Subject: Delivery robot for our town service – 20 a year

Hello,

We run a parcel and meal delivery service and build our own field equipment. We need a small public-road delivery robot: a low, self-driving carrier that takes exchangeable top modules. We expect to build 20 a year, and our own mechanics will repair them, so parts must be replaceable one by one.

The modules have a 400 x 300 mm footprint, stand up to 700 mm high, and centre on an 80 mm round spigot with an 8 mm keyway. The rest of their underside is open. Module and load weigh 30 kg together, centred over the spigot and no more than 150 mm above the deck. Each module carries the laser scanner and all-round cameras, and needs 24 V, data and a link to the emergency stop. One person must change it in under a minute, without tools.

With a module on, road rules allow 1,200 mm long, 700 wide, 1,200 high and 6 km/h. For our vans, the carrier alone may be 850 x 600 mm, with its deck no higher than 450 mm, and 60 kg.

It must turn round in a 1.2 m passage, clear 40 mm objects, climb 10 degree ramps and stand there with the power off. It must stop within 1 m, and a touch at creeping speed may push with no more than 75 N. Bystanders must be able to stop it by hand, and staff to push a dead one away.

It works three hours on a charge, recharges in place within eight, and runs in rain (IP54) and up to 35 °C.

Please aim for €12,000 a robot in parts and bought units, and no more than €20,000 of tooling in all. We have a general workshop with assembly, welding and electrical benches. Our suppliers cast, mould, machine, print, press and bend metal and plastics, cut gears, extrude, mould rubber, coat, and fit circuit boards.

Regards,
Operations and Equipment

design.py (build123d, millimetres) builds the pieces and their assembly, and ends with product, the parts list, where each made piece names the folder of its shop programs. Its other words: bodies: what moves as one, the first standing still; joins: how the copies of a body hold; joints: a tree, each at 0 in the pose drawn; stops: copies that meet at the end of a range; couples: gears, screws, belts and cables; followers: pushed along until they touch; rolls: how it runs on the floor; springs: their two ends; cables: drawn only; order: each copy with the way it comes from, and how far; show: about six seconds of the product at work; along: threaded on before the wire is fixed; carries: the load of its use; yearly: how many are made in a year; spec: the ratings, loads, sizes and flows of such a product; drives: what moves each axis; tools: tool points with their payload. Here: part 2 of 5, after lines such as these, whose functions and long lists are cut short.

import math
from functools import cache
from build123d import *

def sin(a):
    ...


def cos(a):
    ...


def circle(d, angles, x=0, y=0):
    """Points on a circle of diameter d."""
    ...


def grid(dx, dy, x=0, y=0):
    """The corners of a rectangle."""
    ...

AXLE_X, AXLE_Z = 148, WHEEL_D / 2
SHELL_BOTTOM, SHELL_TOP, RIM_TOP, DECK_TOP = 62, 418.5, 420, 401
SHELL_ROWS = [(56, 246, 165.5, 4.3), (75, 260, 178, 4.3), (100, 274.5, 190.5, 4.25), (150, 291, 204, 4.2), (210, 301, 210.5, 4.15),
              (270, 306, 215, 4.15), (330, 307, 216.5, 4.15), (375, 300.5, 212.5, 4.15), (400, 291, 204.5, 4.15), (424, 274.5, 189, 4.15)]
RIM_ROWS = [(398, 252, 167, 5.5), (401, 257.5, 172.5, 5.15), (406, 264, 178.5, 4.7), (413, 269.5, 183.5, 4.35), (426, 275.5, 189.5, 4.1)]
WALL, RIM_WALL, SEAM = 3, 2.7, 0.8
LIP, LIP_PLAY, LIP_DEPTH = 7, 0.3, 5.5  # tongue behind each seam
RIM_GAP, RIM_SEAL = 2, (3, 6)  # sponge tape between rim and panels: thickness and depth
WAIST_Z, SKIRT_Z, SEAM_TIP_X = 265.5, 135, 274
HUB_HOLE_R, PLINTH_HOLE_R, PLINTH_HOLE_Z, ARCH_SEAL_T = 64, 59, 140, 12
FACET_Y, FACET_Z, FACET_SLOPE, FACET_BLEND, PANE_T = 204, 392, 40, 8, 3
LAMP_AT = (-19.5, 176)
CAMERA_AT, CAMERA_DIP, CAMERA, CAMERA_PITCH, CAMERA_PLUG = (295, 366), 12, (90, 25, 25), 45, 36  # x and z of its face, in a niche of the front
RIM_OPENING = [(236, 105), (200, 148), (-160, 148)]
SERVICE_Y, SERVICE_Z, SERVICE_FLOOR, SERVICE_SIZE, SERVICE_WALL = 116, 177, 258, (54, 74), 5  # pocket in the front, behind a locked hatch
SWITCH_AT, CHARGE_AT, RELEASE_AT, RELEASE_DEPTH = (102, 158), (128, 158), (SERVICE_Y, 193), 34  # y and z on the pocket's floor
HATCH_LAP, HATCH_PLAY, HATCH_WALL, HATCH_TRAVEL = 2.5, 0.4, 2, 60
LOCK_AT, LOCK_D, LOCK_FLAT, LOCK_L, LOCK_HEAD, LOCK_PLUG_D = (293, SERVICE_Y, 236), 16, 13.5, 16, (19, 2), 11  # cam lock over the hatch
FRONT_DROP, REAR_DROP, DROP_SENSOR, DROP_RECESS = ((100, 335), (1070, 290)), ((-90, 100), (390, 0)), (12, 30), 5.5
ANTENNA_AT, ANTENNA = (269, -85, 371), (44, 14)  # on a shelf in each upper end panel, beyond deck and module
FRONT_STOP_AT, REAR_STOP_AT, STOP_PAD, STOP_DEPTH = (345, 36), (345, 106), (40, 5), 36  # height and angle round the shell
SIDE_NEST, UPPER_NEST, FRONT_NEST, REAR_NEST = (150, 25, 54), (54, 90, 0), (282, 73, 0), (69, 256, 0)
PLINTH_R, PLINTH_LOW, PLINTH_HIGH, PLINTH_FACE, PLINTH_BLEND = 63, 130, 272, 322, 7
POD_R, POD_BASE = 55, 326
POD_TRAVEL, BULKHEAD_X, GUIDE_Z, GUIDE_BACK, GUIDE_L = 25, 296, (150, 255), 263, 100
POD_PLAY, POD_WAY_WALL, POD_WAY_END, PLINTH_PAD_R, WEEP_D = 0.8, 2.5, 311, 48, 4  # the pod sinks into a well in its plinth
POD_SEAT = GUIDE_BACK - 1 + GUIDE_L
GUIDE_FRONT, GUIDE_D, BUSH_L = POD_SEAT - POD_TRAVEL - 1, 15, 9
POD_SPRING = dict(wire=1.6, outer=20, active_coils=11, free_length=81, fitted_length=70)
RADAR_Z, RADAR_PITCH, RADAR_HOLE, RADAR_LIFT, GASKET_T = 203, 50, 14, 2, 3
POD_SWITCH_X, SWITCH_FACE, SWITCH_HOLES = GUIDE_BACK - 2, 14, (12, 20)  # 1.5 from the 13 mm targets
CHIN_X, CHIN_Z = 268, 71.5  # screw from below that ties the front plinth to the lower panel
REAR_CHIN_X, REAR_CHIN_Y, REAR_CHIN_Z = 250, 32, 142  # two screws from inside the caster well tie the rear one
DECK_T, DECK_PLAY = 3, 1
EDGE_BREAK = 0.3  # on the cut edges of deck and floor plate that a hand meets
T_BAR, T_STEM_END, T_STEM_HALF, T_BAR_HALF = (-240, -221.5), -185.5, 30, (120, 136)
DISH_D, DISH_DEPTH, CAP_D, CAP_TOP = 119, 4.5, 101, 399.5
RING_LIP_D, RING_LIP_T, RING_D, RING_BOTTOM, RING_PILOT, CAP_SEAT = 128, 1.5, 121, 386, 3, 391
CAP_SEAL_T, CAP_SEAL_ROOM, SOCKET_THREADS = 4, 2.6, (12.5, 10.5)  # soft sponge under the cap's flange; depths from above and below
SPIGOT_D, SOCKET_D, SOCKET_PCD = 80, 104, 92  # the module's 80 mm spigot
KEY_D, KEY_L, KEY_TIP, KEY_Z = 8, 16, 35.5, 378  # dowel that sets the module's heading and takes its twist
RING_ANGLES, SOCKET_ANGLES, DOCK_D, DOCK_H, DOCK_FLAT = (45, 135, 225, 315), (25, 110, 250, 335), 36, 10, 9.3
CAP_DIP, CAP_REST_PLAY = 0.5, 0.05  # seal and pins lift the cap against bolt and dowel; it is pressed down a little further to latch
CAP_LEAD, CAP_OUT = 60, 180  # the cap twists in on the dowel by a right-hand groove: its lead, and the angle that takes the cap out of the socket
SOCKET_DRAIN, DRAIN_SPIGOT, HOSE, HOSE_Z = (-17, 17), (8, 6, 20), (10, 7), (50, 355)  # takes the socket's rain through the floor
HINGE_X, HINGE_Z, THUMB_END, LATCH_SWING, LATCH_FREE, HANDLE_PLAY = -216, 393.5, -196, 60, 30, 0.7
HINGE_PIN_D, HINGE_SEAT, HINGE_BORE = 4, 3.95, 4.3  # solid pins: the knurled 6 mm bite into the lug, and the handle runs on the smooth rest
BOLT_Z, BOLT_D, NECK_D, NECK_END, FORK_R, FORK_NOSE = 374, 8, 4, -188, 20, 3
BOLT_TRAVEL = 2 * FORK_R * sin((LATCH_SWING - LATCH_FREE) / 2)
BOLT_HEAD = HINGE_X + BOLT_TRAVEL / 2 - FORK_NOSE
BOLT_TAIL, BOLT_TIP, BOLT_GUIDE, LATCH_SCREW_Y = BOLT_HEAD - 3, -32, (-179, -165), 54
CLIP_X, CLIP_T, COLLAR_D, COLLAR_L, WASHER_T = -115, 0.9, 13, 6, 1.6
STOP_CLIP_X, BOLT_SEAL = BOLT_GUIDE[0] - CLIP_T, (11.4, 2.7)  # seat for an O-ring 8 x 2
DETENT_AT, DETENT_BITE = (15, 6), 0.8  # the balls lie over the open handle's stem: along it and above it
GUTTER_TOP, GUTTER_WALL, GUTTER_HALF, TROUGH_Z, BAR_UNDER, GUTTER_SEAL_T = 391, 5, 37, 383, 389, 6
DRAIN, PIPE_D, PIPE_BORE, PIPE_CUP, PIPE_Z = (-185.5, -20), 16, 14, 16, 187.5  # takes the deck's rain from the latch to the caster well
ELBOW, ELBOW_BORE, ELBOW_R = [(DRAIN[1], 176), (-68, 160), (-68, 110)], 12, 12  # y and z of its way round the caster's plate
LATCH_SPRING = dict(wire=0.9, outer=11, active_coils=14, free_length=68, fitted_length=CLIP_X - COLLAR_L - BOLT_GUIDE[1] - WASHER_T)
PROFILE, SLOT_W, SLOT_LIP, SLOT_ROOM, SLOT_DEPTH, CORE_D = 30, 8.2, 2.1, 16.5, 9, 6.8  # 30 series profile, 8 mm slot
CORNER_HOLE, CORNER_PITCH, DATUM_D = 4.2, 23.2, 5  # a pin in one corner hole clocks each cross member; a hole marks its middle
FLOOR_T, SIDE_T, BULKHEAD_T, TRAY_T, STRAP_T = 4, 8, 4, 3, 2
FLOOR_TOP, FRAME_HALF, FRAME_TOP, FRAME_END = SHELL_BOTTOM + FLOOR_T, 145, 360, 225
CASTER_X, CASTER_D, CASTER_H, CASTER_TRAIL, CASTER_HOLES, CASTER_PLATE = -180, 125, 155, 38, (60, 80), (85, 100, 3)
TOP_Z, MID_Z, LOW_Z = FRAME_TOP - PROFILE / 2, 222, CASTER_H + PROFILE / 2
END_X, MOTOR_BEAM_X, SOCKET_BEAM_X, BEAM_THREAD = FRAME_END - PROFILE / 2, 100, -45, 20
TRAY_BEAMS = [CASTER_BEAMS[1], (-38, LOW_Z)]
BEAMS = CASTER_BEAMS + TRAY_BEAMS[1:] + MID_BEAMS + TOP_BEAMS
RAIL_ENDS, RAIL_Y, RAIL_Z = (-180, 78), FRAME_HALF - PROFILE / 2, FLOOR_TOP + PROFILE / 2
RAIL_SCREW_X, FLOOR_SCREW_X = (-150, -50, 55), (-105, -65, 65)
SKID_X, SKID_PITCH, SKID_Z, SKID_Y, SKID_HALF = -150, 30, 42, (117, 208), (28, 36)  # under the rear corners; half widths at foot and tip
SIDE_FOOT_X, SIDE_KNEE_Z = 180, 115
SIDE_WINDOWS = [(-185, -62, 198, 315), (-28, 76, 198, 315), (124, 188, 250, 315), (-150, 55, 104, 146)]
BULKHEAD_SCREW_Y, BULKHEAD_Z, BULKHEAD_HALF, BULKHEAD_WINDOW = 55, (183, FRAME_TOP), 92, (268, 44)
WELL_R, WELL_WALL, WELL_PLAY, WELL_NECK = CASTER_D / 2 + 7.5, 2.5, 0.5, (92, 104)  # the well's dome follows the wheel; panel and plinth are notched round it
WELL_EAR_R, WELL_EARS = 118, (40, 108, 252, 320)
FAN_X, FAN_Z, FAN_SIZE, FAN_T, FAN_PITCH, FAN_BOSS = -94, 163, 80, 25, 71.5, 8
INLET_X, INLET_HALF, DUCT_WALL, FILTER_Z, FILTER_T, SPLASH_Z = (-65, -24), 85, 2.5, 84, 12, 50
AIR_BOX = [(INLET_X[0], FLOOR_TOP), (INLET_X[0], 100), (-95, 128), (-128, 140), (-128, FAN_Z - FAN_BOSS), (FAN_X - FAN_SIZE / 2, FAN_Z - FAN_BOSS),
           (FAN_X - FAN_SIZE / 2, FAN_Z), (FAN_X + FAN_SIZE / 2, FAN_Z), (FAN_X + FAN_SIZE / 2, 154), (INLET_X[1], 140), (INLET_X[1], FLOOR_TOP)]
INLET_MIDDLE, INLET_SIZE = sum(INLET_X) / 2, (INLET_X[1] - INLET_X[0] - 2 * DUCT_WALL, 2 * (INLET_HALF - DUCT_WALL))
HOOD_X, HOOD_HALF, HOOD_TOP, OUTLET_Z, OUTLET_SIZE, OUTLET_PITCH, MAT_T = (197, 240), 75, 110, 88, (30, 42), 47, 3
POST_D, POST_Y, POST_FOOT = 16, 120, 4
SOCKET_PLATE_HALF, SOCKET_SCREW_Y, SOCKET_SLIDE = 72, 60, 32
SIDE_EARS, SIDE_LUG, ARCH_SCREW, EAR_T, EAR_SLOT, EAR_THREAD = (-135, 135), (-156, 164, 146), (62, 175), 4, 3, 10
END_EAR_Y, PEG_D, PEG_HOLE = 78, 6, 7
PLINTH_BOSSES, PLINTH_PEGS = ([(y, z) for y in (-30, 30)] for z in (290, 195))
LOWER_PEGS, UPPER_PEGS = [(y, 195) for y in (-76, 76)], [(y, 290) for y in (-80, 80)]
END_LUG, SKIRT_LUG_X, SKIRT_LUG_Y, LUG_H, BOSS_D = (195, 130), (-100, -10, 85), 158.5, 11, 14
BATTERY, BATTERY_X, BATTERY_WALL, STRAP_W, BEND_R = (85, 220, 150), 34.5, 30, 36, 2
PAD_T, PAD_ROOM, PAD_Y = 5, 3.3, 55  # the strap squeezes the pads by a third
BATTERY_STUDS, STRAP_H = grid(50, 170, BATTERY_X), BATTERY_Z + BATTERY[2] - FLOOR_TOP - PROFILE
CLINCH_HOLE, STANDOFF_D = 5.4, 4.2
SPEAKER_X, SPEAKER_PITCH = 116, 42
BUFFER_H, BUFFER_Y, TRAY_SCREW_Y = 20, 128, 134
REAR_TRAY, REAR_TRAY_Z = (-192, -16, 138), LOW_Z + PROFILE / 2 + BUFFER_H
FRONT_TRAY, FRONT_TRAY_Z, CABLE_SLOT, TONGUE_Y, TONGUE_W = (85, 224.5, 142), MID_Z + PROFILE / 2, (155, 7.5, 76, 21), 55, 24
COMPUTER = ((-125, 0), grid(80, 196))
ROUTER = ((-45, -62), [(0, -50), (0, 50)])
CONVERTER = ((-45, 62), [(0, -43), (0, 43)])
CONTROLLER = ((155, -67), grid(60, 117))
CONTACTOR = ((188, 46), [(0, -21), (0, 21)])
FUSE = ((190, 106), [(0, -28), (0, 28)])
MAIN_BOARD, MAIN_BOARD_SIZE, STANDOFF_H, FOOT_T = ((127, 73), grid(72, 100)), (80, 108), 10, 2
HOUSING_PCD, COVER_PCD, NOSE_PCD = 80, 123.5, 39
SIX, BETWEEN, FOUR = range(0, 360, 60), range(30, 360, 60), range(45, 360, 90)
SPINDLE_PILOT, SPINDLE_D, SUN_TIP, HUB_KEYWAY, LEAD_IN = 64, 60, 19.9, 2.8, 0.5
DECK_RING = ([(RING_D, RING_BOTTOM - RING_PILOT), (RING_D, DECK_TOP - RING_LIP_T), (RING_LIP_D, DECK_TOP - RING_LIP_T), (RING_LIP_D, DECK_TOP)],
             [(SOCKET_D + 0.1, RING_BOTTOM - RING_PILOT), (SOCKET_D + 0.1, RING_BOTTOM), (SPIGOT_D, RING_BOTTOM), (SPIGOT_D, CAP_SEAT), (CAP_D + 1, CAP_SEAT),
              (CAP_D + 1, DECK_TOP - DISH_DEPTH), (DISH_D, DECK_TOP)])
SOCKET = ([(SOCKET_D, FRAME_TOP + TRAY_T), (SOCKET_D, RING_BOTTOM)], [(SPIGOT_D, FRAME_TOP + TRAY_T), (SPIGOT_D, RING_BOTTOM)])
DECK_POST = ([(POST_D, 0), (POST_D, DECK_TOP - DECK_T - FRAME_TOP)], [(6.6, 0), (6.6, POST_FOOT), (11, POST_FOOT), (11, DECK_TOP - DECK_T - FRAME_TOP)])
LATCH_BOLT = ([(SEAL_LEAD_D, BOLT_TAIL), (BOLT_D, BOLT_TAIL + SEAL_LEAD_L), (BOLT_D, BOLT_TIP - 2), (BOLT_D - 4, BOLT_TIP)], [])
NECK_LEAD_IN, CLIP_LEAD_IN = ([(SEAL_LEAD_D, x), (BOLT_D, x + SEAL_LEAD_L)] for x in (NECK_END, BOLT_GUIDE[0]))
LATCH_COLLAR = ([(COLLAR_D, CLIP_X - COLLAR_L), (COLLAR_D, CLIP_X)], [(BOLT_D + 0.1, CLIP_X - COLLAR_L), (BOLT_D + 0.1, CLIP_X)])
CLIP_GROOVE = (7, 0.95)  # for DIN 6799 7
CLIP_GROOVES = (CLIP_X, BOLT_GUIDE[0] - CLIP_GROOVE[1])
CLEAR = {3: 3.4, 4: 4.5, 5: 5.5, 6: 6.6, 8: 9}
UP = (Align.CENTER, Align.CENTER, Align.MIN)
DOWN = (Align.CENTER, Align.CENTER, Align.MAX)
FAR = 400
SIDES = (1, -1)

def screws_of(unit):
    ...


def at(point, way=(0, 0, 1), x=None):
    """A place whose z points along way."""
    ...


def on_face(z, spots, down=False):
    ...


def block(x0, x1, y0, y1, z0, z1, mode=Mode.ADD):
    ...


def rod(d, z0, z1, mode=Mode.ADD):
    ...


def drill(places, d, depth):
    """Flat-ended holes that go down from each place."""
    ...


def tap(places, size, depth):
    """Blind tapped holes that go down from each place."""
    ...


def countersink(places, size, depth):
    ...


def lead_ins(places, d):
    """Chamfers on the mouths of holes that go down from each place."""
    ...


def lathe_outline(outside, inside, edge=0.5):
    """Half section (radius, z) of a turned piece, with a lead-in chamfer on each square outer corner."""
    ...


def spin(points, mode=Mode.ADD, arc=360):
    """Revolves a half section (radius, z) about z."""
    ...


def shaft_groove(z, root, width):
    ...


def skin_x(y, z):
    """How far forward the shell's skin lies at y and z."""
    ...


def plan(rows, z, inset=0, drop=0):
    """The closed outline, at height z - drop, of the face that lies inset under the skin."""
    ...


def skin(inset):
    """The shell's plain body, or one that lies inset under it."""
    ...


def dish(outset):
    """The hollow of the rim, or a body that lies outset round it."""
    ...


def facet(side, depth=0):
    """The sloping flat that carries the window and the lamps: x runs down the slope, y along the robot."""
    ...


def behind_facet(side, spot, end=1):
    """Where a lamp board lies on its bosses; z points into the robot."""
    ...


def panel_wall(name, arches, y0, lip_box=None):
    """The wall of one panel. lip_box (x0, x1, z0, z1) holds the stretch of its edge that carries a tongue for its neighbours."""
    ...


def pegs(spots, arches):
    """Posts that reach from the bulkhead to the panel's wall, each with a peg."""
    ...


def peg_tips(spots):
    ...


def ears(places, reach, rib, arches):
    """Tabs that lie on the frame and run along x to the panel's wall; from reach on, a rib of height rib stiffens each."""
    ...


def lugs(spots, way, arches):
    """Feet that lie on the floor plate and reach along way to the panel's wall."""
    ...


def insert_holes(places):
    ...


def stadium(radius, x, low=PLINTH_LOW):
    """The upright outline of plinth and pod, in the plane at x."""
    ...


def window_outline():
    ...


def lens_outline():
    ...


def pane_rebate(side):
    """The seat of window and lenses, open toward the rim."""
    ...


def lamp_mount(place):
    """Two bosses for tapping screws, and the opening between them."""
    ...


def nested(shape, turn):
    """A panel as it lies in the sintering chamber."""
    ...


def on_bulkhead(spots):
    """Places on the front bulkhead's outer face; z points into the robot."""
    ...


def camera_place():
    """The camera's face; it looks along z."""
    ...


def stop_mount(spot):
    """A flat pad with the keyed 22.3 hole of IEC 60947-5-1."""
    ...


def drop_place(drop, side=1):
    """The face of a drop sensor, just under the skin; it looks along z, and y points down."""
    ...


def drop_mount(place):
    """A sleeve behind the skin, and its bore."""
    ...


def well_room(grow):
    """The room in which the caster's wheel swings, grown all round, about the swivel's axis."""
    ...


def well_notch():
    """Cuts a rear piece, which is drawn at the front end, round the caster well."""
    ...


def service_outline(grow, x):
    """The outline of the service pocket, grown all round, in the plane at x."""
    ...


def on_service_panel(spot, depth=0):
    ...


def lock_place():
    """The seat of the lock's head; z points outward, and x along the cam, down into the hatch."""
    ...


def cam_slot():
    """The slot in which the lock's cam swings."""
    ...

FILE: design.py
@cache
def upper_end():
    seats = on_face(FRAME_TOP, both_sides([END_X], END_EAR_Y))
    with BuildPart() as panel:
        add(panel_wall("upper", (), -FAR, (0, SEAM_TIP_X + 3, WAIST_Z + LIP + 1, 378)))
        add(dish(RIM_WALL + RIM_GAP), mode=Mode.SUBTRACT)
        extrude(stadium(PLINTH_HOLE_R, FRAME_END), 100, dir=(1, 0, 0), mode=Mode.SUBTRACT)
        add(pegs(UPPER_PEGS, ()))
        add(ears(seats, PROFILE / 2 + BULKHEAD_T + 2, -50, ()))
        drill(lifted(seats, EAR_T), CLEAR[6] + 1, EAR_T)
        with BuildPart():  # shelf for the antenna
            with Locations(Pos(ANTENNA_AT) * Pos(-ANTENNA[0] / 2, 0)):
                Box(2 * ANTENNA[0], ANTENNA[0], WALL, align=(Align.MIN, Align.CENTER, Align.MAX))
            add(skin(WALL / 2), mode=Mode.INTERSECT)
        for side in SIDES:
            add(pane_rebate(side), mode=Mode.SUBTRACT)
            lamp_mount(behind_facet(side, LAMP_AT))
    return panel.part


def make_rear_upper_panel():
    return nested(upper_end(), UPPER_NEST)


def make_front_upper_panel():
    width, height, depth = CAMERA
    back = camera_place() * Pos(0, 0, -depth)
    with BuildPart() as panel:
        add(upper_end())
        stop_mount(FRONT_STOP_AT)
        for side in SIDES:
            drop_mount(drop_place(FRONT_DROP, side))
        with BuildPart():  # niche for the camera
            with Locations(back * Pos(0, 0, -WALL)):
                Box(width + 2 + 2 * WALL, height + 2 + 2 * WALL, 2 * depth, align=UP)
            add(skin(WALL / 2), mode=Mode.INTERSECT)
        with Locations(back):
            Box(width + 2, height + 2, 2 * depth, align=UP, mode=Mode.SUBTRACT)
        drill([back * Pos(side * CAMERA_PITCH / 2, 0) for side in SIDES], CLEAR[3], WALL)
        drill([back * Pos(-CAMERA_PLUG, 0)], 12, WALL)
    return nested(panel.part, UPPER_NEST)


def lower_end(arches):
    with BuildPart() as panel:
        add(panel_wall("lower", arches, -FAR, (0, FAR - 20, FLOOR_TOP + 2, FAR)))
        with BuildSketch(Plane.YZ.offset(FRAME_END)):  # opening behind the plinth
            panel_outline(-PLINTH_HOLE_R, PLINTH_HOLE_R, PLINTH_HOLE_Z, FAR, 8)
        extrude(amount=100, mode=Mode.SUBTRACT)
        add(pegs(LOWER_PEGS, arches))
        add(lugs([(END_LUG[0], side * END_LUG[1]) for side in SIDES], (1, 0, 0), arches))
    return panel.part


def make_rear_lower_panel():
    with BuildPart() as panel:
        add(lower_end(()))
        drop_mount(drop_place(REAR_DROP))
        well_notch()
    return nested(panel.part, REAR_NEST)


def make_front_lower_panel():
    with BuildPart() as panel:
        add(lower_end(SIDES))
        with BuildPart():  # chin for the plinth's screw
            block(CHIN_X - 20, CHIN_X + BOSS_D / 2, -BOSS_D / 2, BOSS_D / 2, CHIN_Z, CHIN_Z + LUG_H)
            add(skin(WALL / 2), mode=Mode.SUBTRACT)
        insert_holes(on_face(CHIN_Z, [(CHIN_X, 0)], down=True))
        with BuildPart():  # pocket for main switch, charge socket and brake release, and the boss of the hatch's lock
            extrude(service_outline(SERVICE_WALL, SERVICE_FLOOR - WALL), 60, dir=(1, 0, 0))
            with Locations(lock_place() * Pos(0, 0, -WALL)):
                Cylinder(LOCK_HEAD[0] / 2 + 1 + WALL, 20, align=UP)
            add(skin(WALL / 2), mode=Mode.INTERSECT)
        extrude(service_outline(0, SERVICE_FLOOR), 60, dir=(1, 0, 0), mode=Mode.SUBTRACT)
        with BuildPart(mode=Mode.SUBTRACT):  # the hatch's rebate
            extrude(service_outline(HATCH_LAP, SERVICE_FLOOR), 60, dir=(1, 0, 0))
            add(skin(WALL + LIP_PLAY), mode=Mode.SUBTRACT)
        drill([on_service_panel(spot) for spot in (SWITCH_AT, CHARGE_AT, RELEASE_AT)], 16.3, WALL)
        drill([lock_place() * Pos(0, 0, 20)], LOCK_HEAD[0] + 2, 20)
        with BuildSketch(Plane(lock_place())):  # its flats keep the barrel from turning
            Circle(LOCK_D / 2 + 0.15)
            Rectangle(2 * LOCK_D, LOCK_FLAT + 0.3, mode=Mode.INTERSECT)
        extrude(amount=-WALL, mode=Mode.SUBTRACT)
        cam_slot()
    return nested(panel.part, FRONT_NEST)


def make_service_hatch():
    """A cup that stands on the pocket's floor, flush with the skin. It comes out only straight, and the lock's cam lies in its wall"""
    with BuildPart() as hatch:
        extrude(service_outline(HATCH_LAP - HATCH_PLAY, SERVICE_FLOOR), 60, dir=(1, 0, 0))
        add(skin(0), mode=Mode.INTERSECT)
        add(skin(WALL), mode=Mode.SUBTRACT)
        with BuildPart():
            extrude(service_outline(-HATCH_PLAY, SERVICE_FLOOR), 60, dir=(1, 0, 0))
            extrude(service_outline(-HATCH_PLAY - HATCH_WALL, SERVICE_FLOOR), 60, dir=(1, 0, 0), mode=Mode.SUBTRACT)
            add(skin(WALL / 2), mode=Mode.INTERSECT)
        cam_slot()
        with Locations(at((skin_x(SERVICE_Y, SERVICE_Z), SERVICE_Y, SERVICE_Z), (1, 0, 0))):  # knob
            add(turned((0, -1.5), (8, -1.5), (8, 5), (14, 8), (14, 10), (0, 10)))
    return hatch.part


def rim_opening():
    with BuildSketch() as opening:
        Polygon(*RIM_OPENING, *[(x, -y) for x, y in RIM_OPENING[::-1]], align=None)
        fillet(opening.vertices(), 6)
    return opening.sketch


def rim_cutouts():
    """The openings in the rim's floor: under the deck, over the gutter, and for the rear posts."""
    with BuildSketch() as cutouts:
        add(rim_opening())
        add(gutter_outline(0.5))
        with Locations(*both_sides([-END_X], POST_Y)):
            Circle(POST_D / 2 + 0.5)
    return cutouts.sketch


def make_rim():
    with BuildPart() as rim:
        add(dish(RIM_WALL))
        add(dish(0), mode=Mode.SUBTRACT)
        split(bisect_by=Plane.XY.offset(RIM_TOP), keep=Keep.BOTTOM)
        extrude(rim_cutouts(), DECK_TOP, dir=(0, 0, 1), mode=Mode.SUBTRACT)
    return rim.part


def under_panes(drop):
    """The room that lies drop under the shell's top edge, and under windows and lenses."""
    with BuildPart() as room:
        block(-FAR, FAR, -FAR, FAR, FRAME_TOP - drop, SHELL_TOP - drop)
        with Locations(*[facet(side, PANE_T + drop) for side in SIDES]):
            Box(200, 3 * FAR, 200, align=UP, mode=Mode.SUBTRACT)
    return room.part


def make_rim_seal():
    """Tape round the rim; the panels' top edges squeeze it by a third"""
    thickness, depth = RIM_SEAL
    with BuildPart() as seal:
        add(dish(RIM_WALL + thickness))
        add(under_panes(0.3), mode=Mode.INTERSECT)
        add(under_panes(0.3 + depth), mode=Mode.SUBTRACT)
        add(dish(RIM_WALL), mode=Mode.SUBTRACT)
    return seal.part


@cache
def make_side_window():
    with BuildPart() as pane:
        extrude(window_outline(), PANE_T, dir=(0, 0, 1))
    return pane.part


@cache
def make_amber_lens():
    with BuildPart() as lens:
        extrude(lens_outline(), PANE_T, dir=(0, 0, 1))
    return lens.part


# ================================================================ pods, drawn at the front end
def guide_places(x, way):
    return [at((x, 0, z), (way, 0, 0)) for z in GUIDE_Z]


def pod_switch_places():
    """The switches beside the heads of the guide pins; z is the sensing direction, x runs toward the screws."""
    return [at((POD_SWITCH_X, -SWITCH_FACE, z), (0, 1, 0), (0, 0, way)) for z, way in zip(GUIDE_Z, SIDES)]


def radar_screw_places(lift=0):
    return [at((BULKHEAD_X + lift, s * RADAR_PITCH / 2, RADAR_Z), (1, 0, 0)) for s in SIDES]


def rear_chin_spots():
    return both_sides([REAR_CHIN_X], REAR_CHIN_Y)


def on_plinth_foot(edge):
    spots = [edge @ t for t in (0, 0.5, 1)]
    return edge.geom_type == GeomType.BSPLINE and all(p.X > 240 and abs(p.Y) < PLINTH_R + 0.1 and SHELL_BOTTOM + 3 < p.Z < PLINTH_HIGH + PLINTH_R + 0.1 for p in spots)


@cache
def plinth_body():
    back, way = BULKHEAD_X - WALL, POD_R + POD_PLAY
    with BuildPart() as plinth:
        add(skin(-1.2))
        extrude(stadium(PLINTH_R, PLINTH_FACE), 100, dir=(-1, 0, 0))
        fillet(plinth.edges().filter_by(on_plinth_foot), PLINTH_BLEND)
        extrude(stadium(PLINTH_R + 5, PLINTH_FACE + 1, PLINTH_LOW + 3), 100, dir=(-1, 0, 0), mode=Mode.INTERSECT)
        add(skin(-0.25), mode=Mode.SUBTRACT)
        extrude(stadium(PLINTH_R - WALL, POD_WAY_END), 20, dir=(1, 0, 0), mode=Mode.SUBTRACT)
        extrude(stadium(PLINTH_R - WALL, back), 80, dir=(-1, 0, 0), mode=Mode.SUBTRACT)
        extrude(stadium(way + POD_WAY_WALL, back), POD_WAY_END - back, dir=(1, 0, 0))  # the pod's well, its floor and its weep hole
        extrude(stadium(way, BULKHEAD_X), POD_WAY_END - BULKHEAD_X, dir=(1, 0, 0), mode=Mode.SUBTRACT)
        extrude(stadium(PLINTH_PAD_R, back), WALL, dir=(-1, 0, 0))
        drill(on_face(PLINTH_LOW - POD_R, [(BULKHEAD_X + WEEP_D, 0)]), WEEP_D, 10)
        with Locations(*on_bulkhead(PLINTH_BOSSES + PLINTH_PEGS)):
            Cone(11, 7, back + 1 - FRAME_END - BULKHEAD_T, align=DOWN)
        insert_holes(on_bulkhead(PLINTH_BOSSES))
        peg_tips(PLINTH_PEGS)
        with Locations(*guide_places(GUIDE_BACK, 1)):
            Cylinder(GUIDE_D / 2, GUIDE_FRONT - GUIDE_BACK, align=UP)
        drill(guide_places(GUIDE_FRONT, 1), 9, GUIDE_FRONT - GUIDE_BACK)
        drill(guide_places(GUIDE_FRONT, 1) + guide_places(GUIDE_BACK, -1), 10.6, BUSH_L + 1)  # the pod's pins set the bushes while their glue cures
        for place in pod_switch_places():
            with Locations(place * Pos(10, 0, -4)):
                Box(34, 10, 8)
            corner = (place * Pos(-7, 0)).position.Z, (place * Pos(27, 0)).position.Z
            block(POD_SWITCH_X, back, -SWITCH_FACE - 8, -SWITCH_FACE, *corner)
            drill([place * Pos(s, 0) for s in SWITCH_HOLES], 2.3, 8)
        with Locations(*radar_screw_places(RADAR_LIFT)):
            Cylinder(4, 11, align=DOWN)
        drill(radar_screw_places(RADAR_LIFT), 2.3, 9)
        drill([at((BULKHEAD_X, 0, RADAR_Z), (1, 0, 0))], RADAR_HOLE, 2 * WALL)
    return plinth.part


def make_plinth():
    with BuildPart() as plinth:
        add(plinth_body())
        with Locations((CHIN_X, 0, CHIN_Z)):
            Cylinder(5.5, CHIN_Z - PLINTH_LOW + PLINTH_R + 0.5, align=DOWN)
        drill([Pos(CHIN_X, 0, CHIN_Z)], CLEAR[4] + 1, 10)
        drill([Pos(BULKHEAD_X - 3 * WEEP_D, 0, CHIN_Z)], WEEP_D, 10)
    return plinth.part


def make_rear_plinth():
    with BuildPart() as plinth:
        add(plinth_body())
        well_notch()
        for x, y in rear_chin_spots():  # arms that lie on the caster well
            block(x - BOSS_D / 2, BULKHEAD_X - WALL, y - BOSS_D / 2, y + BOSS_D / 2, REAR_CHIN_Z, REAR_CHIN_Z + LUG_H + 1)
        insert_holes(on_face(REAR_CHIN_Z, rear_chin_spots(), down=True))
    return plinth.part


@cache
def make_radar_gasket():
    with BuildPart() as gasket:
        with BuildSketch():
            Circle(RADAR_HOLE / 2 + 8)
            Circle(RADAR_HOLE / 2, mode=Mode.SUBTRACT)
        extrude(amount=GASKET_T)
    return gasket.part


@cache
def make_pod_bezel():
    with BuildPart() as bezel:
        extrude(stadium(PLINTH_R, PLINTH_FACE), POD_BASE - PLINTH_FACE, dir=(1, 0, 0))
        chamfer(bezel.faces().sort_by(Axis.X)[-1].edges(), 3)
        extrude(stadium(PLINTH_R - WALL - 0.2, PLINTH_FACE), 6, dir=(-1, 0, 0))  # spigot
        extrude(stadium(POD_R + POD_PLAY, POD_BASE), 12, dir=(-1, 0, 0), mode=Mode.SUBTRACT)
    return bezel.part


def half_capsule(radius):
    with BuildPart() as capsule:
        with BuildSketch(Plane.YZ.offset(POD_BASE)):
            with Locations((0, (PLINTH_LOW + PLINTH_HIGH) / 2)):
                SlotCenterToCenter(PLINTH_HIGH - PLINTH_LOW, 2 * radius, rotation=90)
            split(bisect_by=Plane.YZ, keep=Keep.BOTTOM)
        revolve(axis=Axis((POD_BASE, 0, 0), (0, 0, 1)), revolution_arc=180)
        extrude(stadium(radius, POD_BASE), POD_BASE - BULKHEAD_X - POD_TRAVEL, dir=(-1, 0, 0))
    return capsule.part


@cache
def make_pod():
    spring_seat = BULKHEAD_X + POD_SPRING["fitted_length"]
    with BuildPart() as pod:
        add(half_capsule(POD_R))
        add(half_capsule(POD_R - WALL), mode=Mode.SUBTRACT)
        with BuildPart():  # posts for the guide pins and springs
            with Locations(*guide_places(POD_SEAT, 1)):
                Cylinder(8, POD_R, align=UP)
            with Locations(*guide_places(spring_seat, 1)):
                Cylinder(12, POD_R, align=UP)
            add(half_capsule(POD_R - 1), mode=Mode.INTERSECT)
        drill(guide_places(POD_SEAT, -1), 7, 14)
    return pod.part


# ================================================================ deck, socket and latch
def t_slot(play=0):
    """The T-shaped opening in the deck, or an outline that lies play inside it."""
    half = [(T_STEM_END, T_STEM_HALF), (T_BAR[1], T_STEM_HALF), (T_BAR[1], T_BAR_HALF[1]), (T_BAR[0], T_BAR_HALF[0])]
    with BuildSketch() as slot:
        Polygon(*half, *[(x, -y) for x, y in half[::-1]], align=None)
        if play:
            offset(amount=-play, kind=Kind.INTERSECTION)
        fillet(slot.vertices(), 2)
    return slot.sketch


def gutter_outline(grow):
    """The gutter's mouth: the T, with room for the hinge beside its stem, grown all round."""
    half = [(BOLT_GUIDE[0], GUTTER_HALF), (T_BAR[1], GUTTER_HALF), (T_BAR[1], T_BAR_HALF[1]), (T_BAR[0], T_BAR_HALF[0])]
    with BuildSketch() as outline:
        Polygon(*half, *[(x, -y) for x, y in half[::-1]], align=None)
        if grow:
            offset(amount=grow, kind=Kind.INTERSECTION)
        fillet(outline.vertices(), 2.5)
    return outline.sketch


def gutter_land():
    """The top of the gutter's wall, which passes the rear posts."""
    with BuildSketch() as land:
        add(gutter_outline(GUTTER_WALL))
        holes(both_sides([-END_X], POST_Y), POST_D + 0.6)
    return land.sketch


def make_deck():
    with BuildPart() as deck:
        extrude(Face(plan([(z, a - DECK_PLAY, b - DECK_PLAY, n) for z, a, b, n in RIM_ROWS], DECK_TOP - DECK_T)), DECK_T, dir=(0, 0, 1))
        extrude(t_slot(), DECK_TOP, dir=(0, 0, 1), mode=Mode.SUBTRACT)
        with Locations((0, 0, DECK_TOP)):
            CounterBoreHole(RING_D / 2 + 0.5, RING_LIP_D / 2 + 0.2, RING_LIP_T)
        chamfer(deck.faces().sort_by(Axis.Z)[-1].edges(), EDGE_BREAK)
    return deck.part


def make_deck_ring():
    with BuildPart() as ring:
        spin(lathe_outline(*DECK_RING))
        countersink(on_face(CAP_SEAT, circle(SOCKET_PCD, RING_ANGLES)), 4, CAP_SEAT - RING_BOTTOM)
    return ring.part


def make_socket():
    with BuildPart() as socket:
        spin(lathe_outline(*SOCKET))
        tap(on_face(RING_BOTTOM, circle(SOCKET_PCD, RING_ANGLES)), 4, SOCKET_THREADS[0])
        tap(on_face(FRAME_TOP + TRAY_T, circle(SOCKET_PCD, SOCKET_ANGLES), down=True), 4, SOCKET_THREADS[1])
        drill([at((-SOCKET_D / 2, 0, BOLT_Z), (-1, 0, 0))], BOLT_D + 0.2, 20)
        drill([at((SOCKET_D / 2, 0, KEY_Z), (1, 0, 0))], KEY_D, 20)
    return socket.part


def make_socket_cap():
    """Its spigot is held down on both sides: a helical groove draws it under the dowel, and only then the bolt drops into its pocket."""
    r, neck, foot, flange = SPIGOT_D / 2 - 0.3, -BOLT_TIP - 0.5, FRAME_TOP + TRAY_T + CAP_DIP, CAP_SEAT + CAP_SEAL_ROOM
    low, high = BOLT_Z - BOLT_D / 2 - CAP_REST_PLAY, BOLT_Z + BOLT_D / 2 + CAP_DIP + 0.3
    root, slope, start = KEY_TIP - 0.5, CAP_LEAD / (2 * math.pi * KEY_TIP), KEY_Z - CAP_LEAD
    flank = KEY_D / 2 * math.hypot(1, slope) + CAP_REST_PLAY
    with BuildPart() as cap:
        spin([(0, CAP_SEAT - 7), (neck - 3, CAP_SEAT - 7), (neck - 3, foot), (neck + 2, foot), (r, low - 0.7),
              (r, flange), (CAP_D / 2, flange), (CAP_D / 2, CAP_TOP - 1), (CAP_D / 2 - 1, CAP_TOP), (47, CAP_TOP), (46.5, CAP_TOP - 1.2),
              (44.5, CAP_TOP - 1.2), (44, CAP_TOP), (0, CAP_TOP)])
        with BuildSketch(Plane.XZ):  # finger scoop with a ledge to lift by
            Polygon((-24, CAP_TOP), (6, CAP_TOP - 10.5), (26, CAP_TOP - 10.5), (26, CAP_TOP - 2.5), (19, CAP_TOP - 2.5), (19, CAP_TOP), align=None)
        extrude(amount=15, both=True, mode=Mode.SUBTRACT)
        drill(on_face(CAP_TOP, circle(76, (-25, -70))), 4, 1.2)
        block(-CAP_D / 2, -neck, -BOLT_D / 2 - 0.5, BOLT_D / 2 + 0.5, low, high, Mode.SUBTRACT)  # the bolt's pocket
        with BuildLine() as track:  # the dowel's groove; its end stops the turn
            Helix(CAP_LEAD, CAP_LEAD + slope * (KEY_D / 2 + 0.3), root, center=(0, 0, start))
        with BuildSketch(Plane.XZ):
            with Locations((root, start - flank)):
                Rectangle(10, 2 * flank + 1, align=(Align.MIN, Align.MIN))
        sweep(path=track.line, is_frenet=True, mode=Mode.SUBTRACT)
    return cap.part


def make_cap_seal():
    """Soft EPDM sponge; it presses with about 15 N, and holds the cap up against bolt and dowel"""
    with BuildPart() as seal:
        with BuildSketch():
            Circle(CAP_D / 2)
            Circle(SPIGOT_D / 2 + 1, mode=Mode.SUBTRACT)
        extrude(amount=CAP_SEAL_T)
    return seal.part


def make_gutter_seal():
    """Soft EPDM sponge between the gutter and the rim's floor"""
    with BuildPart() as seal:
        with BuildSketch():
            add(gutter_land())
            add(gutter_outline(0), mode=Mode.SUBTRACT)
        extrude(amount=GUTTER_SEAL_T, dir=(0, 0, 1))
    return seal.part


def latch_switch_place():
    return at((CLIP_X - COLLAR_L / 2, -SWITCH_FACE, BOLT_Z), (0, 1, 0), (0, 0, -1))


def detent_places():
    """The noses of the two ball plungers, which face the handle."""
    along, above = DETENT_AT
    x, z = HINGE_X + along * cos(LATCH_SWING) + above * sin(LATCH_SWING), HINGE_Z - along * sin(LATCH_SWING) + above * cos(LATCH_SWING)
    return [at((x, side * (T_STEM_HALF - HANDLE_PLAY - DETENT_BITE + 1), z), (0, -side, 0)) for side in SIDES]


def detent_insert_places():
    return [at((place.position.X, side * (GUTTER_HALF + GUTTER_WALL), place.position.Z), (0, side, 0)) for side, place in zip(SIDES, detent_places())]

def make_latch_housing():
    """Also the gutter for the rain that runs in round the handle."""
    cheek, top, floor = GUTTER_HALF + GUTTER_WALL, DECK_TOP - DECK_T, FRAME_TOP + WALL
    back, switch_x = BOLT_TAIL - BOLT_TRAVEL, latch_switch_place().position.X
    with BuildPart() as housing:
        block(-FRAME_END, -FRAME_END + PROFILE, -LATCH_SCREW_Y - 10, LATCH_SCREW_Y + 10, FRAME_TOP, FRAME_TOP + EAR_T)
        block(back - WALL, BOLT_GUIDE[0] + WALL, -T_STEM_HALF - WALL, T_STEM_HALF + WALL, FRAME_TOP, TROUGH_Z)
        block(BOLT_GUIDE[0], BOLT_GUIDE[1], -SWITCH_FACE - 8, 10, FRAME_TOP, BOLT_Z + 10)
        with BuildSketch(Plane.XY.offset(TROUGH_Z - 2 * WALL)):
            add(gutter_land())
        extrude(amount=GUTTER_TOP - TROUGH_Z + 2 * WALL, dir=(0, 0, 1))
        with BuildSketch(Plane.XY.offset(TROUGH_Z)):  # trough under the handle's bar
            add(gutter_outline(0))
            with Locations((T_BAR[1], 0)):
                Rectangle(FAR, FAR, align=(Align.MIN, Align.CENTER), mode=Mode.SUBTRACT)
        extrude(amount=PROFILE, dir=(0, 0, 1), mode=Mode.SUBTRACT)
        block(back, BOLT_GUIDE[0], -T_STEM_HALF, T_STEM_HALF, floor, top, Mode.SUBTRACT)
        block(T_BAR[0], T_BAR[0] + 6, -10, 10, TROUGH_Z, BAR_UNDER)  # the handle's rest
        for side in SIDES:  # stops for the fork, and hinge lugs
            block(back, BOLT_HEAD - BOLT_TRAVEL, side * (BOLT_D / 2 + 1), side * T_STEM_HALF, floor, BOLT_Z + 5)
            block(HINGE_X - 4.5, HINGE_X + 4.5, side * T_STEM_HALF, side * (GUTTER_HALF - 0.5), GUTTER_TOP, top - 0.5)
        block(THUMB_END + 1, T_STEM_END - HANDLE_PLAY, -T_STEM_HALF, T_STEM_HALF, GUTTER_TOP - WALL, GUTTER_TOP)
        with BuildSketch(Plane.XY.offset(GUTTER_TOP)):  # the stem's end lies under the module, and stays
            add(t_slot(HANDLE_PLAY))
            with Locations((THUMB_END + 1, 0)):
                Rectangle(FAR, FAR, align=(Align.MAX, Align.CENTER), mode=Mode.SUBTRACT)
        extrude(amount=top - GUTTER_TOP, dir=(0, 0, 1))
        with Locations((*DRAIN, FRAME_TOP)):  # spigot in the drain pipe
            add(turned((0, -14), (PIPE_BORE - 1.4, -14), (PIPE_BORE - 0.4, -8), (PIPE_BORE - 0.4, 0), (0, 0)))
        drill(on_face(floor, [DRAIN]), PIPE_BORE - 3.4, 20)
        with Locations((-END_X, 0, FRAME_TOP)):  # peg in the middle of the cross member
            add(turned((0, -13), (DATUM_D - 1.5, -13), (DATUM_D - 0.3, -12), (DATUM_D - 0.3, -7), (SLOT_W - 0.6, -7), (SLOT_W - 0.6, 0), (0, 0)))
        block(BOLT_GUIDE[1], switch_x + 5, -SWITCH_FACE - 8, -SWITCH_FACE, BOLT_Z - 8, BOLT_Z + 8)  # arm for the switch
        block(switch_x - 5, switch_x + 5, -SWITCH_FACE - 8, -SWITCH_FACE, BOLT_Z - 25, BOLT_Z)
        drill([latch_switch_place() * Pos(s, 0) for s in SWITCH_HOLES], 2.3, 8)
        guide = [at((BOLT_GUIDE[1], 0, BOLT_Z), (1, 0, 0))]
        drill(guide, BOLT_D + 0.4, BOLT_GUIDE[1] - BOLT_GUIDE[0])
        drill(guide, *BOLT_SEAL)
        drill([at((HINGE_X, GUTTER_HALF, HINGE_Z), (0, 1, 0))], HINGE_SEAT, 2 * GUTTER_HALF)
        drill(detent_insert_places(), 7, cheek - T_STEM_HALF)
        drill(on_face(FRAME_TOP + EAR_T, both_sides([-END_X], LATCH_SCREW_Y)), CLEAR[6], EAR_T)
    return housing.part


def make_latch_handle():
    """A fingertip on the stem tips the bar up; thumb or fingers then swing it on until the balls catch it."""
    top, stem, thumb = DECK_TOP - DECK_T, T_STEM_HALF - HANDLE_PLAY, THUMB_END - HINGE_X
    hinge = at((HINGE_X, 0, HINGE_Z), (0, -1, 0))
    fork = hinge * Rot(0, 0, (LATCH_SWING + LATCH_FREE) / 2 - 90)
    with BuildPart() as handle:
        with BuildSketch(Plane.XY.offset(BAR_UNDER)):
            add(t_slot(HANDLE_PLAY))
        extrude(amount=top - BAR_UNDER, dir=(0, 0, 1))
        for side in SIDES:  # the wings slope down toward the rim, and swing clear of the deck's edge
            with Locations(hinge * Pos(0, 0, side * (stem + FAR / 2))):
                Cylinder(math.hypot(T_BAR[1] - HINGE_X, DECK_TOP - HINGE_Z) + 0.4, FAR, mode=Mode.SUBTRACT)
            with BuildSketch(Plane.XZ.offset(-side * (T_STEM_HALF - 6))):
                Polygon((T_BAR[0], top - 3), (T_BAR[1] - 4, top), (T_BAR[0], top), align=None)
            extrude(amount=-side * FAR, dir=(0, -1, 0), mode=Mode.SUBTRACT)
        with BuildSketch(Plane.XZ):  # the stem tapers to its tip
            Polygon((HINGE_X + 4, BAR_UNDER), (T_STEM_END, BAR_UNDER), (T_STEM_END, top), (THUMB_END, top), (THUMB_END, top - 3), align=None)
        extrude(amount=T_STEM_HALF, both=True, mode=Mode.SUBTRACT)
        with BuildSketch(Plane(fork)):  # fork that draws the bolt by its head
            Polygon((0, -2), (FORK_R, -2), (FORK_R, FORK_NOSE), (thumb / 2, thumb / 2), (0, 2), align=None)
            with Locations((FORK_R, 0)):
                Circle(FORK_NOSE)
        extrude(amount=12, both=True)
        with BuildSketch(Plane(fork)):
            Polygon((FORK_R - 7, -FORK_R), (2 * FORK_R, -FORK_R), (2 * FORK_R, 8), (FORK_R - 7, 8), align=None)
        extrude(amount=NECK_D / 2 + 0.4, both=True, mode=Mode.SUBTRACT)
        with Locations(hinge):
            Cylinder(HINGE_BORE / 2, 2 * T_STEM_HALF, mode=Mode.SUBTRACT)
    return handle.part


def make_latch_collar():
    """Seat of the spring and target of the latch switch"""
    with BuildPart() as collar:
        spin(lathe_outline(*LATCH_COLLAR, 0.3))
    return collar.part


def make_latch_bolt():
    """It goes in tail first, greased, through its O-ring; tumbling rounds the edges of lead-ins and grooves"""
    with BuildPart() as bolt:
        spin(lathe_outline(*LATCH_BOLT))
        shaft_groove(BOLT_HEAD, NECK_D, NECK_END - BOLT_HEAD)
        for x in CLIP_GROOVES:
            shaft_groove(x, *CLIP_GROOVE)
        for (small, start), (full, end) in (NECK_LEAD_IN, CLIP_LEAD_IN):
            spin([(small / 2, start), (full, start), (full / 2, end)], Mode.SUBTRACT)
    return bolt.part


def make_drain_spigot():
    """A piece of tube, bonded flush with the socket's floor"""
    outer, bore, length = DRAIN_SPIGOT
    with BuildPart() as spigot:
        rod(outer, -length, 0)
        rod(bore, -length, 0, Mode.SUBTRACT)
    return spigot.part


@cache
def make_deck_post():
    with BuildPart() as post:
        spin(lathe_outline(*DECK_POST))
    return post.part


@cache
def coil(wire, outer, fitted_length, **_):
    with BuildPart() as spring:
        rod(outer, 0, fitted_length)
        rod(outer - 2 * wire, 0, fitted_length, Mode.SUBTRACT)
    return spring.part


def make_pod_spring():
    return coil(**POD_SPRING)


def make_latch_spring():
    return coil(**LATCH_SPRING)


# ================================================================ frame
def holes(spots, d):
    with Locations(*spots):
        Circle(d / 2, mode=Mode.SUBTRACT)


def slots(spots, length, width, turn=0):
    with Locations(*spots):
        SlotOverall(length, width, rotation=turn, mode=Mode.SUBTRACT)


def panel_outline(x0, x1, y0, y1, corner, mode=Mode.ADD):
    with Locations(((x0 + x1) / 2, (y0 + y1) / 2)):
        RectangleRounded(x1 - x0, y1 - y0, corner, mode=mode)


def both_sides(xs, y):
    return [(x, side * y) for side in SIDES for x in xs]


def lug_spots():
    return both_sides(SKIRT_LUG_X, SKIRT_LUG_Y) + both_sides((END_LUG[0], -END_LUG[0]), END_LUG[1])


def well_spots():
    return circle(2 * WELL_EAR_R, WELL_EARS, CASTER_X)


def inlet_spots():
    return both_sides([INLET_MIDDLE], INLET_HALF + BOSS_D / 2)


def skid_spots():
    return both_sides([SKID_X + s * SKID_PITCH / 2 for s in SIDES], RAIL_Y)


def hood_spots():
    return both_sides([sum(HOOD_X) / 2], HOOD_HALF + BOSS_D / 2)


def outlet_spots(x):
    return [(x, step * OUTLET_PITCH) for step in (-1, 0, 1)]


def open_rims(face):
    """A plate's outline, and its openings that no screw head covers."""
    return [wire for wire in face.wires() if wire.length > math.pi * HOSE[0]]


def make_floor_plate():
    with BuildPart() as plate:
        with BuildSketch():
            add(Pos(0, 0, -SHELL_BOTTOM) * Face(plan(SHELL_ROWS, SHELL_BOTTOM, WALL + 0.8)))
            holes([(CASTER_X, 0)], 2 * (CASTER_TRAIL + WELL_R))
            holes(both_sides(FLOOR_SCREW_X, RAIL_Y) + skid_spots(), CLEAR[6])
            holes(lug_spots() + well_spots() + inlet_spots() + hood_spots() + BATTERY_STUDS, CLEAR[4])
            holes(grid(SPEAKER_PITCH, SPEAKER_PITCH, SPEAKER_X), 4)
            holes([SOCKET_DRAIN], HOSE[0] + 0.5)
            with Locations((INLET_MIDDLE, 0)):  # air inlet, through which the filter comes out
                RectangleRounded(*INLET_SIZE, 2, mode=Mode.SUBTRACT)
            with Locations(*outlet_spots(sum(HOOD_X) / 2)):  # air outlet
                RectangleRounded(*OUTLET_SIZE, 4, mode=Mode.SUBTRACT)
            for step in range(-2, 3):  # sound
                slots([(SPEAKER_X + 8 * step, 0)], 40 - 4 * step ** 2, 4, 90)
        extrude(amount=FLOOR_T)
        fillet(plate.edges().filter_by(Axis.Z).group_by(Axis.X)[0], 2)  # the horns beside the caster
        chamfer([edge for wire in open_rims(plate.faces().sort_by(Axis.Z)[0]) for edge in wire.edges()], EDGE_BREAK)
    return plate.part


def duct_ears(spots):
    """Feet on the floor plate, each with an insert."""
    with Locations(*on_face(FLOOR_TOP, spots)):
        Box(BOSS_D, BOSS_D + DUCT_WALL, LUG_H, align=UP)
    insert_holes(on_face(FLOOR_TOP, spots, down=True))


def make_air_box():
    feet = on_face(FAN_Z, grid(FAN_PITCH, FAN_PITCH, FAN_X))
    with BuildPart() as box:
        with BuildSketch(Plane.XZ):
            Polygon(*AIR_BOX, align=None)
        extrude(amount=INLET_HALF, both=True)
        with BuildSketch(Plane.XZ):
            Polygon(*AIR_BOX, align=None)
            offset(amount=-DUCT_WALL, kind=Kind.INTERSECTION)
        extrude(amount=INLET_HALF - DUCT_WALL, both=True, mode=Mode.SUBTRACT)
        with Locations((INLET_MIDDLE, 0, FLOOR_TOP)):
            Box(*INLET_SIZE, 2 * DUCT_WALL, align=UP, mode=Mode.SUBTRACT)
        with Locations((INLET_MIDDLE, 0, FILTER_Z + FILTER_T)):  # bars that the filter lies against
            with GridLocations(0, INLET_SIZE[1] / 5, 1, 4):
                Box(INLET_SIZE[0] + DUCT_WALL, DUCT_WALL, DUCT_WALL, align=UP)
        drill([Pos(FAN_X, 0, FAN_Z)], FAN_SIZE - 6, DUCT_WALL)
        with Locations(*feet):
            Cylinder(FAN_BOSS / 2, FAN_BOSS, align=DOWN)
        drill(feet, 2.7, FAN_BOSS)
        duct_ears(inlet_spots())
    return box.part


def make_filter_mat():
    """Open-cell filter foam, cut a little full."""
    with BuildPart() as mat:
        with BuildSketch():
            RectangleRounded(*(size + 1 for size in INLET_SIZE), 1)
        extrude(amount=FILTER_T)
    return mat.part


def make_splash_plate():
    """It hangs under the air inlet, by the screws that hold the air box."""
    length, spots = 2 * (INLET_HALF + BOSS_D + 2), inlet_spots()
    with BuildPart() as plate:
        with BuildSketch(Plane.XY.offset(SPLASH_Z)):
            with Locations((INLET_MIDDLE - 1, 0)):
                RectangleRounded(INLET_SIZE[0] + 9, length, 6)
        extrude(amount=DUCT_WALL)
        with Locations((INLET_MIDDLE, 0, SPLASH_Z)):  # rib
            Box(DUCT_WALL, length - BOSS_D, 8, align=UP)
        with Locations(*on_face(SPLASH_Z, spots)):
            Cylinder(BOSS_D / 2, SHELL_BOTTOM - SPLASH_Z, align=UP)
        drill(on_face(SPLASH_Z, spots, down=True), 9, SHELL_BOTTOM - SPLASH_Z - EAR_T)
        drill(on_face(SHELL_BOTTOM, spots), CLEAR[4], EAR_T)
    return plate.part


@cache
def make_skid():
    """It catches the robot when someone leans on a rear corner. Drawn for the left side; turned half round, it fits the right."""
    (foot, tip), (inner, outer) = SKID_HALF, SKID_Y
    spots = [(s * SKID_PITCH / 2, RAIL_Y) for s in SIDES]
    with BuildPart() as skid:
        with BuildSketch(Plane.XY.offset(SKID_Z)) as outline:
            Polygon((-foot, inner), (foot, inner), (tip, outer), (-tip, outer), align=None)
            fillet(outline.vertices(), 8)
        extrude(amount=SHELL_BOTTOM - SKID_Z)
        chamfer(skid.faces().sort_by(Axis.Z)[0].edges(), 4)
        block(-FAR, FAR, FRAME_HALF + 3, FAR, SHELL_BOTTOM - 2, FAR, Mode.SUBTRACT)  # the panels slide off over it
        drill(on_face(SKID_Z, spots, down=True), 13, SHELL_BOTTOM - SKID_Z - EAR_T)
        drill(on_face(SHELL_BOTTOM, spots), CLEAR[6], EAR_T)
    return skid.part


def make_outlet_hood():
    """Its windows face away from the brakes, and its roof takes the spray."""
    x0, x1 = HOOD_X
    with BuildPart() as hood:
        block(x0, x1, -HOOD_HALF, HOOD_HALF, FLOOR_TOP, HOOD_TOP)
        block(x0 + DUCT_WALL, x1 - DUCT_WALL, DUCT_WALL - HOOD_HALF, HOOD_HALF - DUCT_WALL, FLOOR_TOP, HOOD_TOP - DUCT_WALL, Mode.SUBTRACT)
        with BuildSketch(Plane.YZ.offset(x1)):
            with Locations(*[(y, z) for z, y in outlet_spots(OUTLET_Z)]):
                RectangleRounded(*OUTLET_SIZE[::-1], 4)
        extrude(amount=-DUCT_WALL, mode=Mode.SUBTRACT)
        duct_ears(hood_spots())
    return hood.part


def make_outlet_mat():
    with BuildPart() as mat:
        with BuildSketch():
            RectangleRounded(2 * HOOD_HALF - 2, OUTLET_SIZE[0] + 10, 4)
        extrude(amount=MAT_T)
    return mat.part


@cache
def make_arch_seal():
    """A splash collar, cut a little full: it grips the spindle and fills the panels' opening, but is not water-tight."""
    with BuildPart() as seal:
        with BuildSketch():
            Circle(HUB_HOLE_R + 1.5)
            holes([(0, 0)], SPINDLE_D - 2)
        extrude(amount=ARCH_SEAL_T)
    return seal.part


def beam_pin_spots():
    return [(x + CORNER_PITCH / 2, z - CORNER_PITCH / 2) for x, z in BEAMS]


@cache
def make_side_frame():
    """Drawn flat: x along the robot, y up."""
    half = [(SIDE_FOOT_X, FLOOR_TOP), (FRAME_END, SIDE_KNEE_Z), (FRAME_END, FRAME_TOP)]
    with BuildPart() as frame:
        with BuildSketch() as outline:
            Polygon(*half, *[(-x, z) for x, z in half[::-1]], align=None)
            fillet(outline.vertices(), 6)
            for window in SIDE_WINDOWS:
                panel_outline(*window, 12, Mode.SUBTRACT)
            holes([(AXLE_X, AXLE_Z)], SPINDLE_PILOT + 0.05)
            holes(circle(HOUSING_PCD, SIX, AXLE_X, AXLE_Z) + [(x, RAIL_Z) for x in RAIL_SCREW_X], CLEAR[6])
            holes(BEAMS, CLEAR[8])
            holes(beam_pin_spots() + [ARCH_SCREW], 4)
        extrude(amount=SIDE_T)
        tap([at((x, FRAME_TOP, SIDE_T / 2), (0, 1, 0)) for x in SIDE_EARS], 4, EAR_THREAD)
        lead_ins(on_face(SIDE_T, [(AXLE_X, AXLE_Z)]) + on_face(0, [(AXLE_X, AXLE_Z)], down=True), SPINDLE_PILOT + 0.05)
    return frame.part


def profile_section():
    outer = PROFILE / 2
    half = [(SLOT_W / 2, outer), (SLOT_W / 2, outer - SLOT_LIP), (SLOT_ROOM / 2, outer - SLOT_LIP), (SLOT_ROOM / 2, outer - 4.6), (3.85, outer - SLOT_DEPTH)]
    with BuildSketch() as section:
        RectangleRounded(PROFILE, PROFILE, 2)
        with PolarLocations(0, 4):
            Polygon(*[(-x, y) for x, y in half], *half[::-1], align=None, mode=Mode.SUBTRACT)
        holes([(0, 0)], CORE_D)
        holes(grid(CORNER_PITCH, CORNER_PITCH), CORNER_HOLE)
    return section.sketch


@cache
def make_cross_member():
    with BuildPart() as member:
        extrude(profile_section(), FRAME_HALF, both=True)
        drill([at((0, 0, side * FRAME_HALF), (0, 0, side)) for side in SIDES], 8, BEAM_THREAD)
        drill([at((0, PROFILE / 2, 0), (0, 1, 0))], DATUM_D, PROFILE)
    return member.part


@cache
def make_rail():
    with BuildPart() as rail:
        extrude(profile_section(), RAIL_ENDS[1] - RAIL_ENDS[0])
    return rail.part


def bulkhead_screws():
    return [(side * BULKHEAD_SCREW_Y, z) for z in (MID_Z, TOP_Z) for side in SIDES]


@cache
def make_bulkhead():
    """Drawn flat: x across the robot, y up."""
    with BuildPart() as plate:
        with BuildSketch():
            panel_outline(-BULKHEAD_HALF, BULKHEAD_HALF, *BULKHEAD_Z, 8)
            holes(bulkhead_screws(), CLEAR[6])
            holes(PLINTH_BOSSES, CLEAR[4] + 0.5)
            holes(PLINTH_PEGS + LOWER_PEGS + UPPER_PEGS, PEG_HOLE)
            holes([(0, BULKHEAD_WINDOW[0])], BULKHEAD_WINDOW[1])
            slots([(side * TONGUE_Y, FRONT_TRAY_Z + TRAY_T + 0.2 - BULKHEAD_T / 2) for side in SIDES], TONGUE_W + 5, BULKHEAD_T)
        extrude(amount=BULKHEAD_T)
    return plate.part


def make_caster_well():
    """Drawn about the swivel's axis. Behind, it ends flush with the skin and the plinth."""
    top, drain = CASTER_H - CASTER_PLATE[2], DRAIN[0] - CASTER_X
    pads = [(-x - CASTER_X, y) for x, y in rear_chin_spots()]
    with BuildLine(Plane.YZ.offset(drain)) as elbow:
        FilletPolyline((DRAIN[1], PIPE_Z), *ELBOW, radius=ELBOW_R)
    with BuildPart() as outside:
        add(skin(0))
        extrude(stadium(PLINTH_R, -PLINTH_FACE), 100, dir=(1, 0, 0))
    with BuildPart() as well:
        add(well_room(WELL_WALL))
        split(bisect_by=Plane.XY.offset(FLOOR_TOP))
        add(Pos(-CASTER_X, 0, 0) * outside.part, mode=Mode.INTERSECT)
        with BuildSketch(Plane.XY.offset(top + WELL_WALL)):  # neck for the caster's plate and fork
            RectangleRounded(*(size + 2 * WELL_WALL for size in WELL_NECK), 8 + WELL_WALL)
        extrude(amount=-40)
        with Locations((0, 0, FLOOR_TOP)):
            with Locations(*[Rot(0, 0, angle) * Pos(WELL_EAR_R - 5, 0) for angle in WELL_EARS]):
                Box(22, 13, LUG_H, align=UP)
        with Locations(*on_face(REAR_CHIN_Z, pads)):  # pads under the rear plinth's arms
            Cylinder(BOSS_D / 2, 30, align=DOWN)
        with BuildSketch(Plane((drain, DRAIN[1], PIPE_Z))):
            Circle(ELBOW_BORE / 2 + WELL_WALL)
        sweep(path=elbow.line)
        with Locations((drain, DRAIN[1], PIPE_Z)):  # cup for the drain pipe
            add(turned((0, -2), (PIPE_D + 4, -2), (PIPE_D + 4, PIPE_CUP), (PIPE_D + 2.2, PIPE_CUP), (PIPE_D + 0.4, PIPE_CUP - 3), (PIPE_D + 0.4, 0), (0, 0)))
        with BuildSketch(Plane((drain, DRAIN[1], PIPE_Z))):
            Circle(ELBOW_BORE / 2)
        sweep(path=elbow.line, mode=Mode.SUBTRACT)
        add(well_room(0), mode=Mode.SUBTRACT)
        with BuildSketch(Plane.XY.offset(top)):
            RectangleRounded(*WELL_NECK, 8)
        extrude(amount=-40, mode=Mode.SUBTRACT)
        with BuildSketch(Plane.XY.offset(top)):
            RectangleRounded(CASTER_PLATE[0] + 1, CASTER_PLATE[1] + 1, 8)
        extrude(amount=WELL_WALL, mode=Mode.SUBTRACT)
        drill(on_face(REAR_CHIN_Z, pads), CLEAR[4] + 1, EAR_T)
        drill(on_face(REAR_CHIN_Z - EAR_T, pads), 9.5, 30)
        insert_holes(on_face(FLOOR_TOP, circle(2 * WELL_EAR_R, WELL_EARS), down=True))
    return well.part


def bent_strip(corners, plane, width):
    """Sheet that is bent along its middle line through the corners."""
    with BuildPart() as strip:
        with BuildSketch(plane):
            with BuildLine():
                FilletPolyline(*corners, radius=BEND_R + STRAP_T / 2)
            trace(line_width=STRAP_T)
        extrude(amount=width / 2, both=True)
    return strip.part


def make_battery_tray():
    half = (BATTERY[0] + 1 + STRAP_T) / 2
    with BuildPart() as tray:
        add(bent_strip([(-half, BATTERY_WALL), (-half, STRAP_T / 2), (half, STRAP_T / 2), (half, BATTERY_WALL)], Plane.XZ, BATTERY[1]))
        drill(on_face(STRAP_T, [(x - BATTERY_X, y) for x, y in BATTERY_STUDS]), 4, STRAP_T)
    return tray.part


@cache
def make_battery_pad():
    with BuildPart() as pad:
        with BuildSketch():
            RectangleRounded(BATTERY[0] - 5, 30, 4)
        extrude(amount=PAD_T)
    return pad.part


def make_battery_strap():
    """Its feet lie on z = 0."""
    half = [(FRAME_HALF - 2, STRAP_T / 2), ((BATTERY[1] + 1 + STRAP_T) / 2, STRAP_T / 2), ((BATTERY[1] + 1 + STRAP_T) / 2, STRAP_H + STRAP_T / 2)]
    with BuildPart() as strap:
        add(bent_strip(half + [(-y, z) for y, z in half[::-1]], Plane.YZ, STRAP_W))
        drill(on_face(STRAP_T, both_sides([0], RAIL_Y)), CLEAR[6], STRAP_T)
    return strap.part


def buffer_spots():
    return both_sides([x for x, z in TRAY_BEAMS], BUFFER_Y)


def rear_unit_spots():
    return screws_of(COMPUTER) + screws_of(ROUTER) + screws_of(CONVERTER)


def front_unit_spots():
    return screws_of(CONTROLLER) + screws_of(CONTACTOR) + screws_of(FUSE)


def front_tray_spots():
    return both_sides([MOTOR_BEAM_X], TRAY_SCREW_Y)


def socket_plate_spots():
    return both_sides((SOCKET_BEAM_X, MOTOR_BEAM_X), SOCKET_SCREW_Y)


def make_rear_tray():
    x0, x1, half = REAR_TRAY
    with BuildPart() as tray:
        with BuildSketch():
            panel_outline(x0, x1, -half, half, 8)
            holes(buffer_spots(), CLEAR[6])
            holes(rear_unit_spots(), CLINCH_HOLE)
            slots([(DRAIN[0] - 5, DRAIN[1])], PIPE_D + 12, PIPE_D + 2)
            holes([SOCKET_DRAIN], HOSE[0] + 4)
        extrude(amount=TRAY_T)
    return tray.part


def make_front_tray():
    x0, x1, half = FRONT_TRAY
    with BuildPart() as tray:
        with BuildSketch():
            panel_outline(x0, x1, -half, half, 6)
            for side in SIDES:  # tongues that slide into the bulkhead
                panel_outline(END_X, FRAME_END + BULKHEAD_T, side * TONGUE_Y - TONGUE_W / 2, side * TONGUE_Y + TONGUE_W / 2, 2)
            holes(front_tray_spots(), CLEAR[6])
            holes(front_unit_spots(), CLINCH_HOLE)
            holes(screws_of(MAIN_BOARD), STANDOFF_D)
            with Locations(CABLE_SLOT[:2]):
                RectangleRounded(*CABLE_SLOT[2:], 4, mode=Mode.SUBTRACT)
        extrude(amount=TRAY_T)
    return tray.part
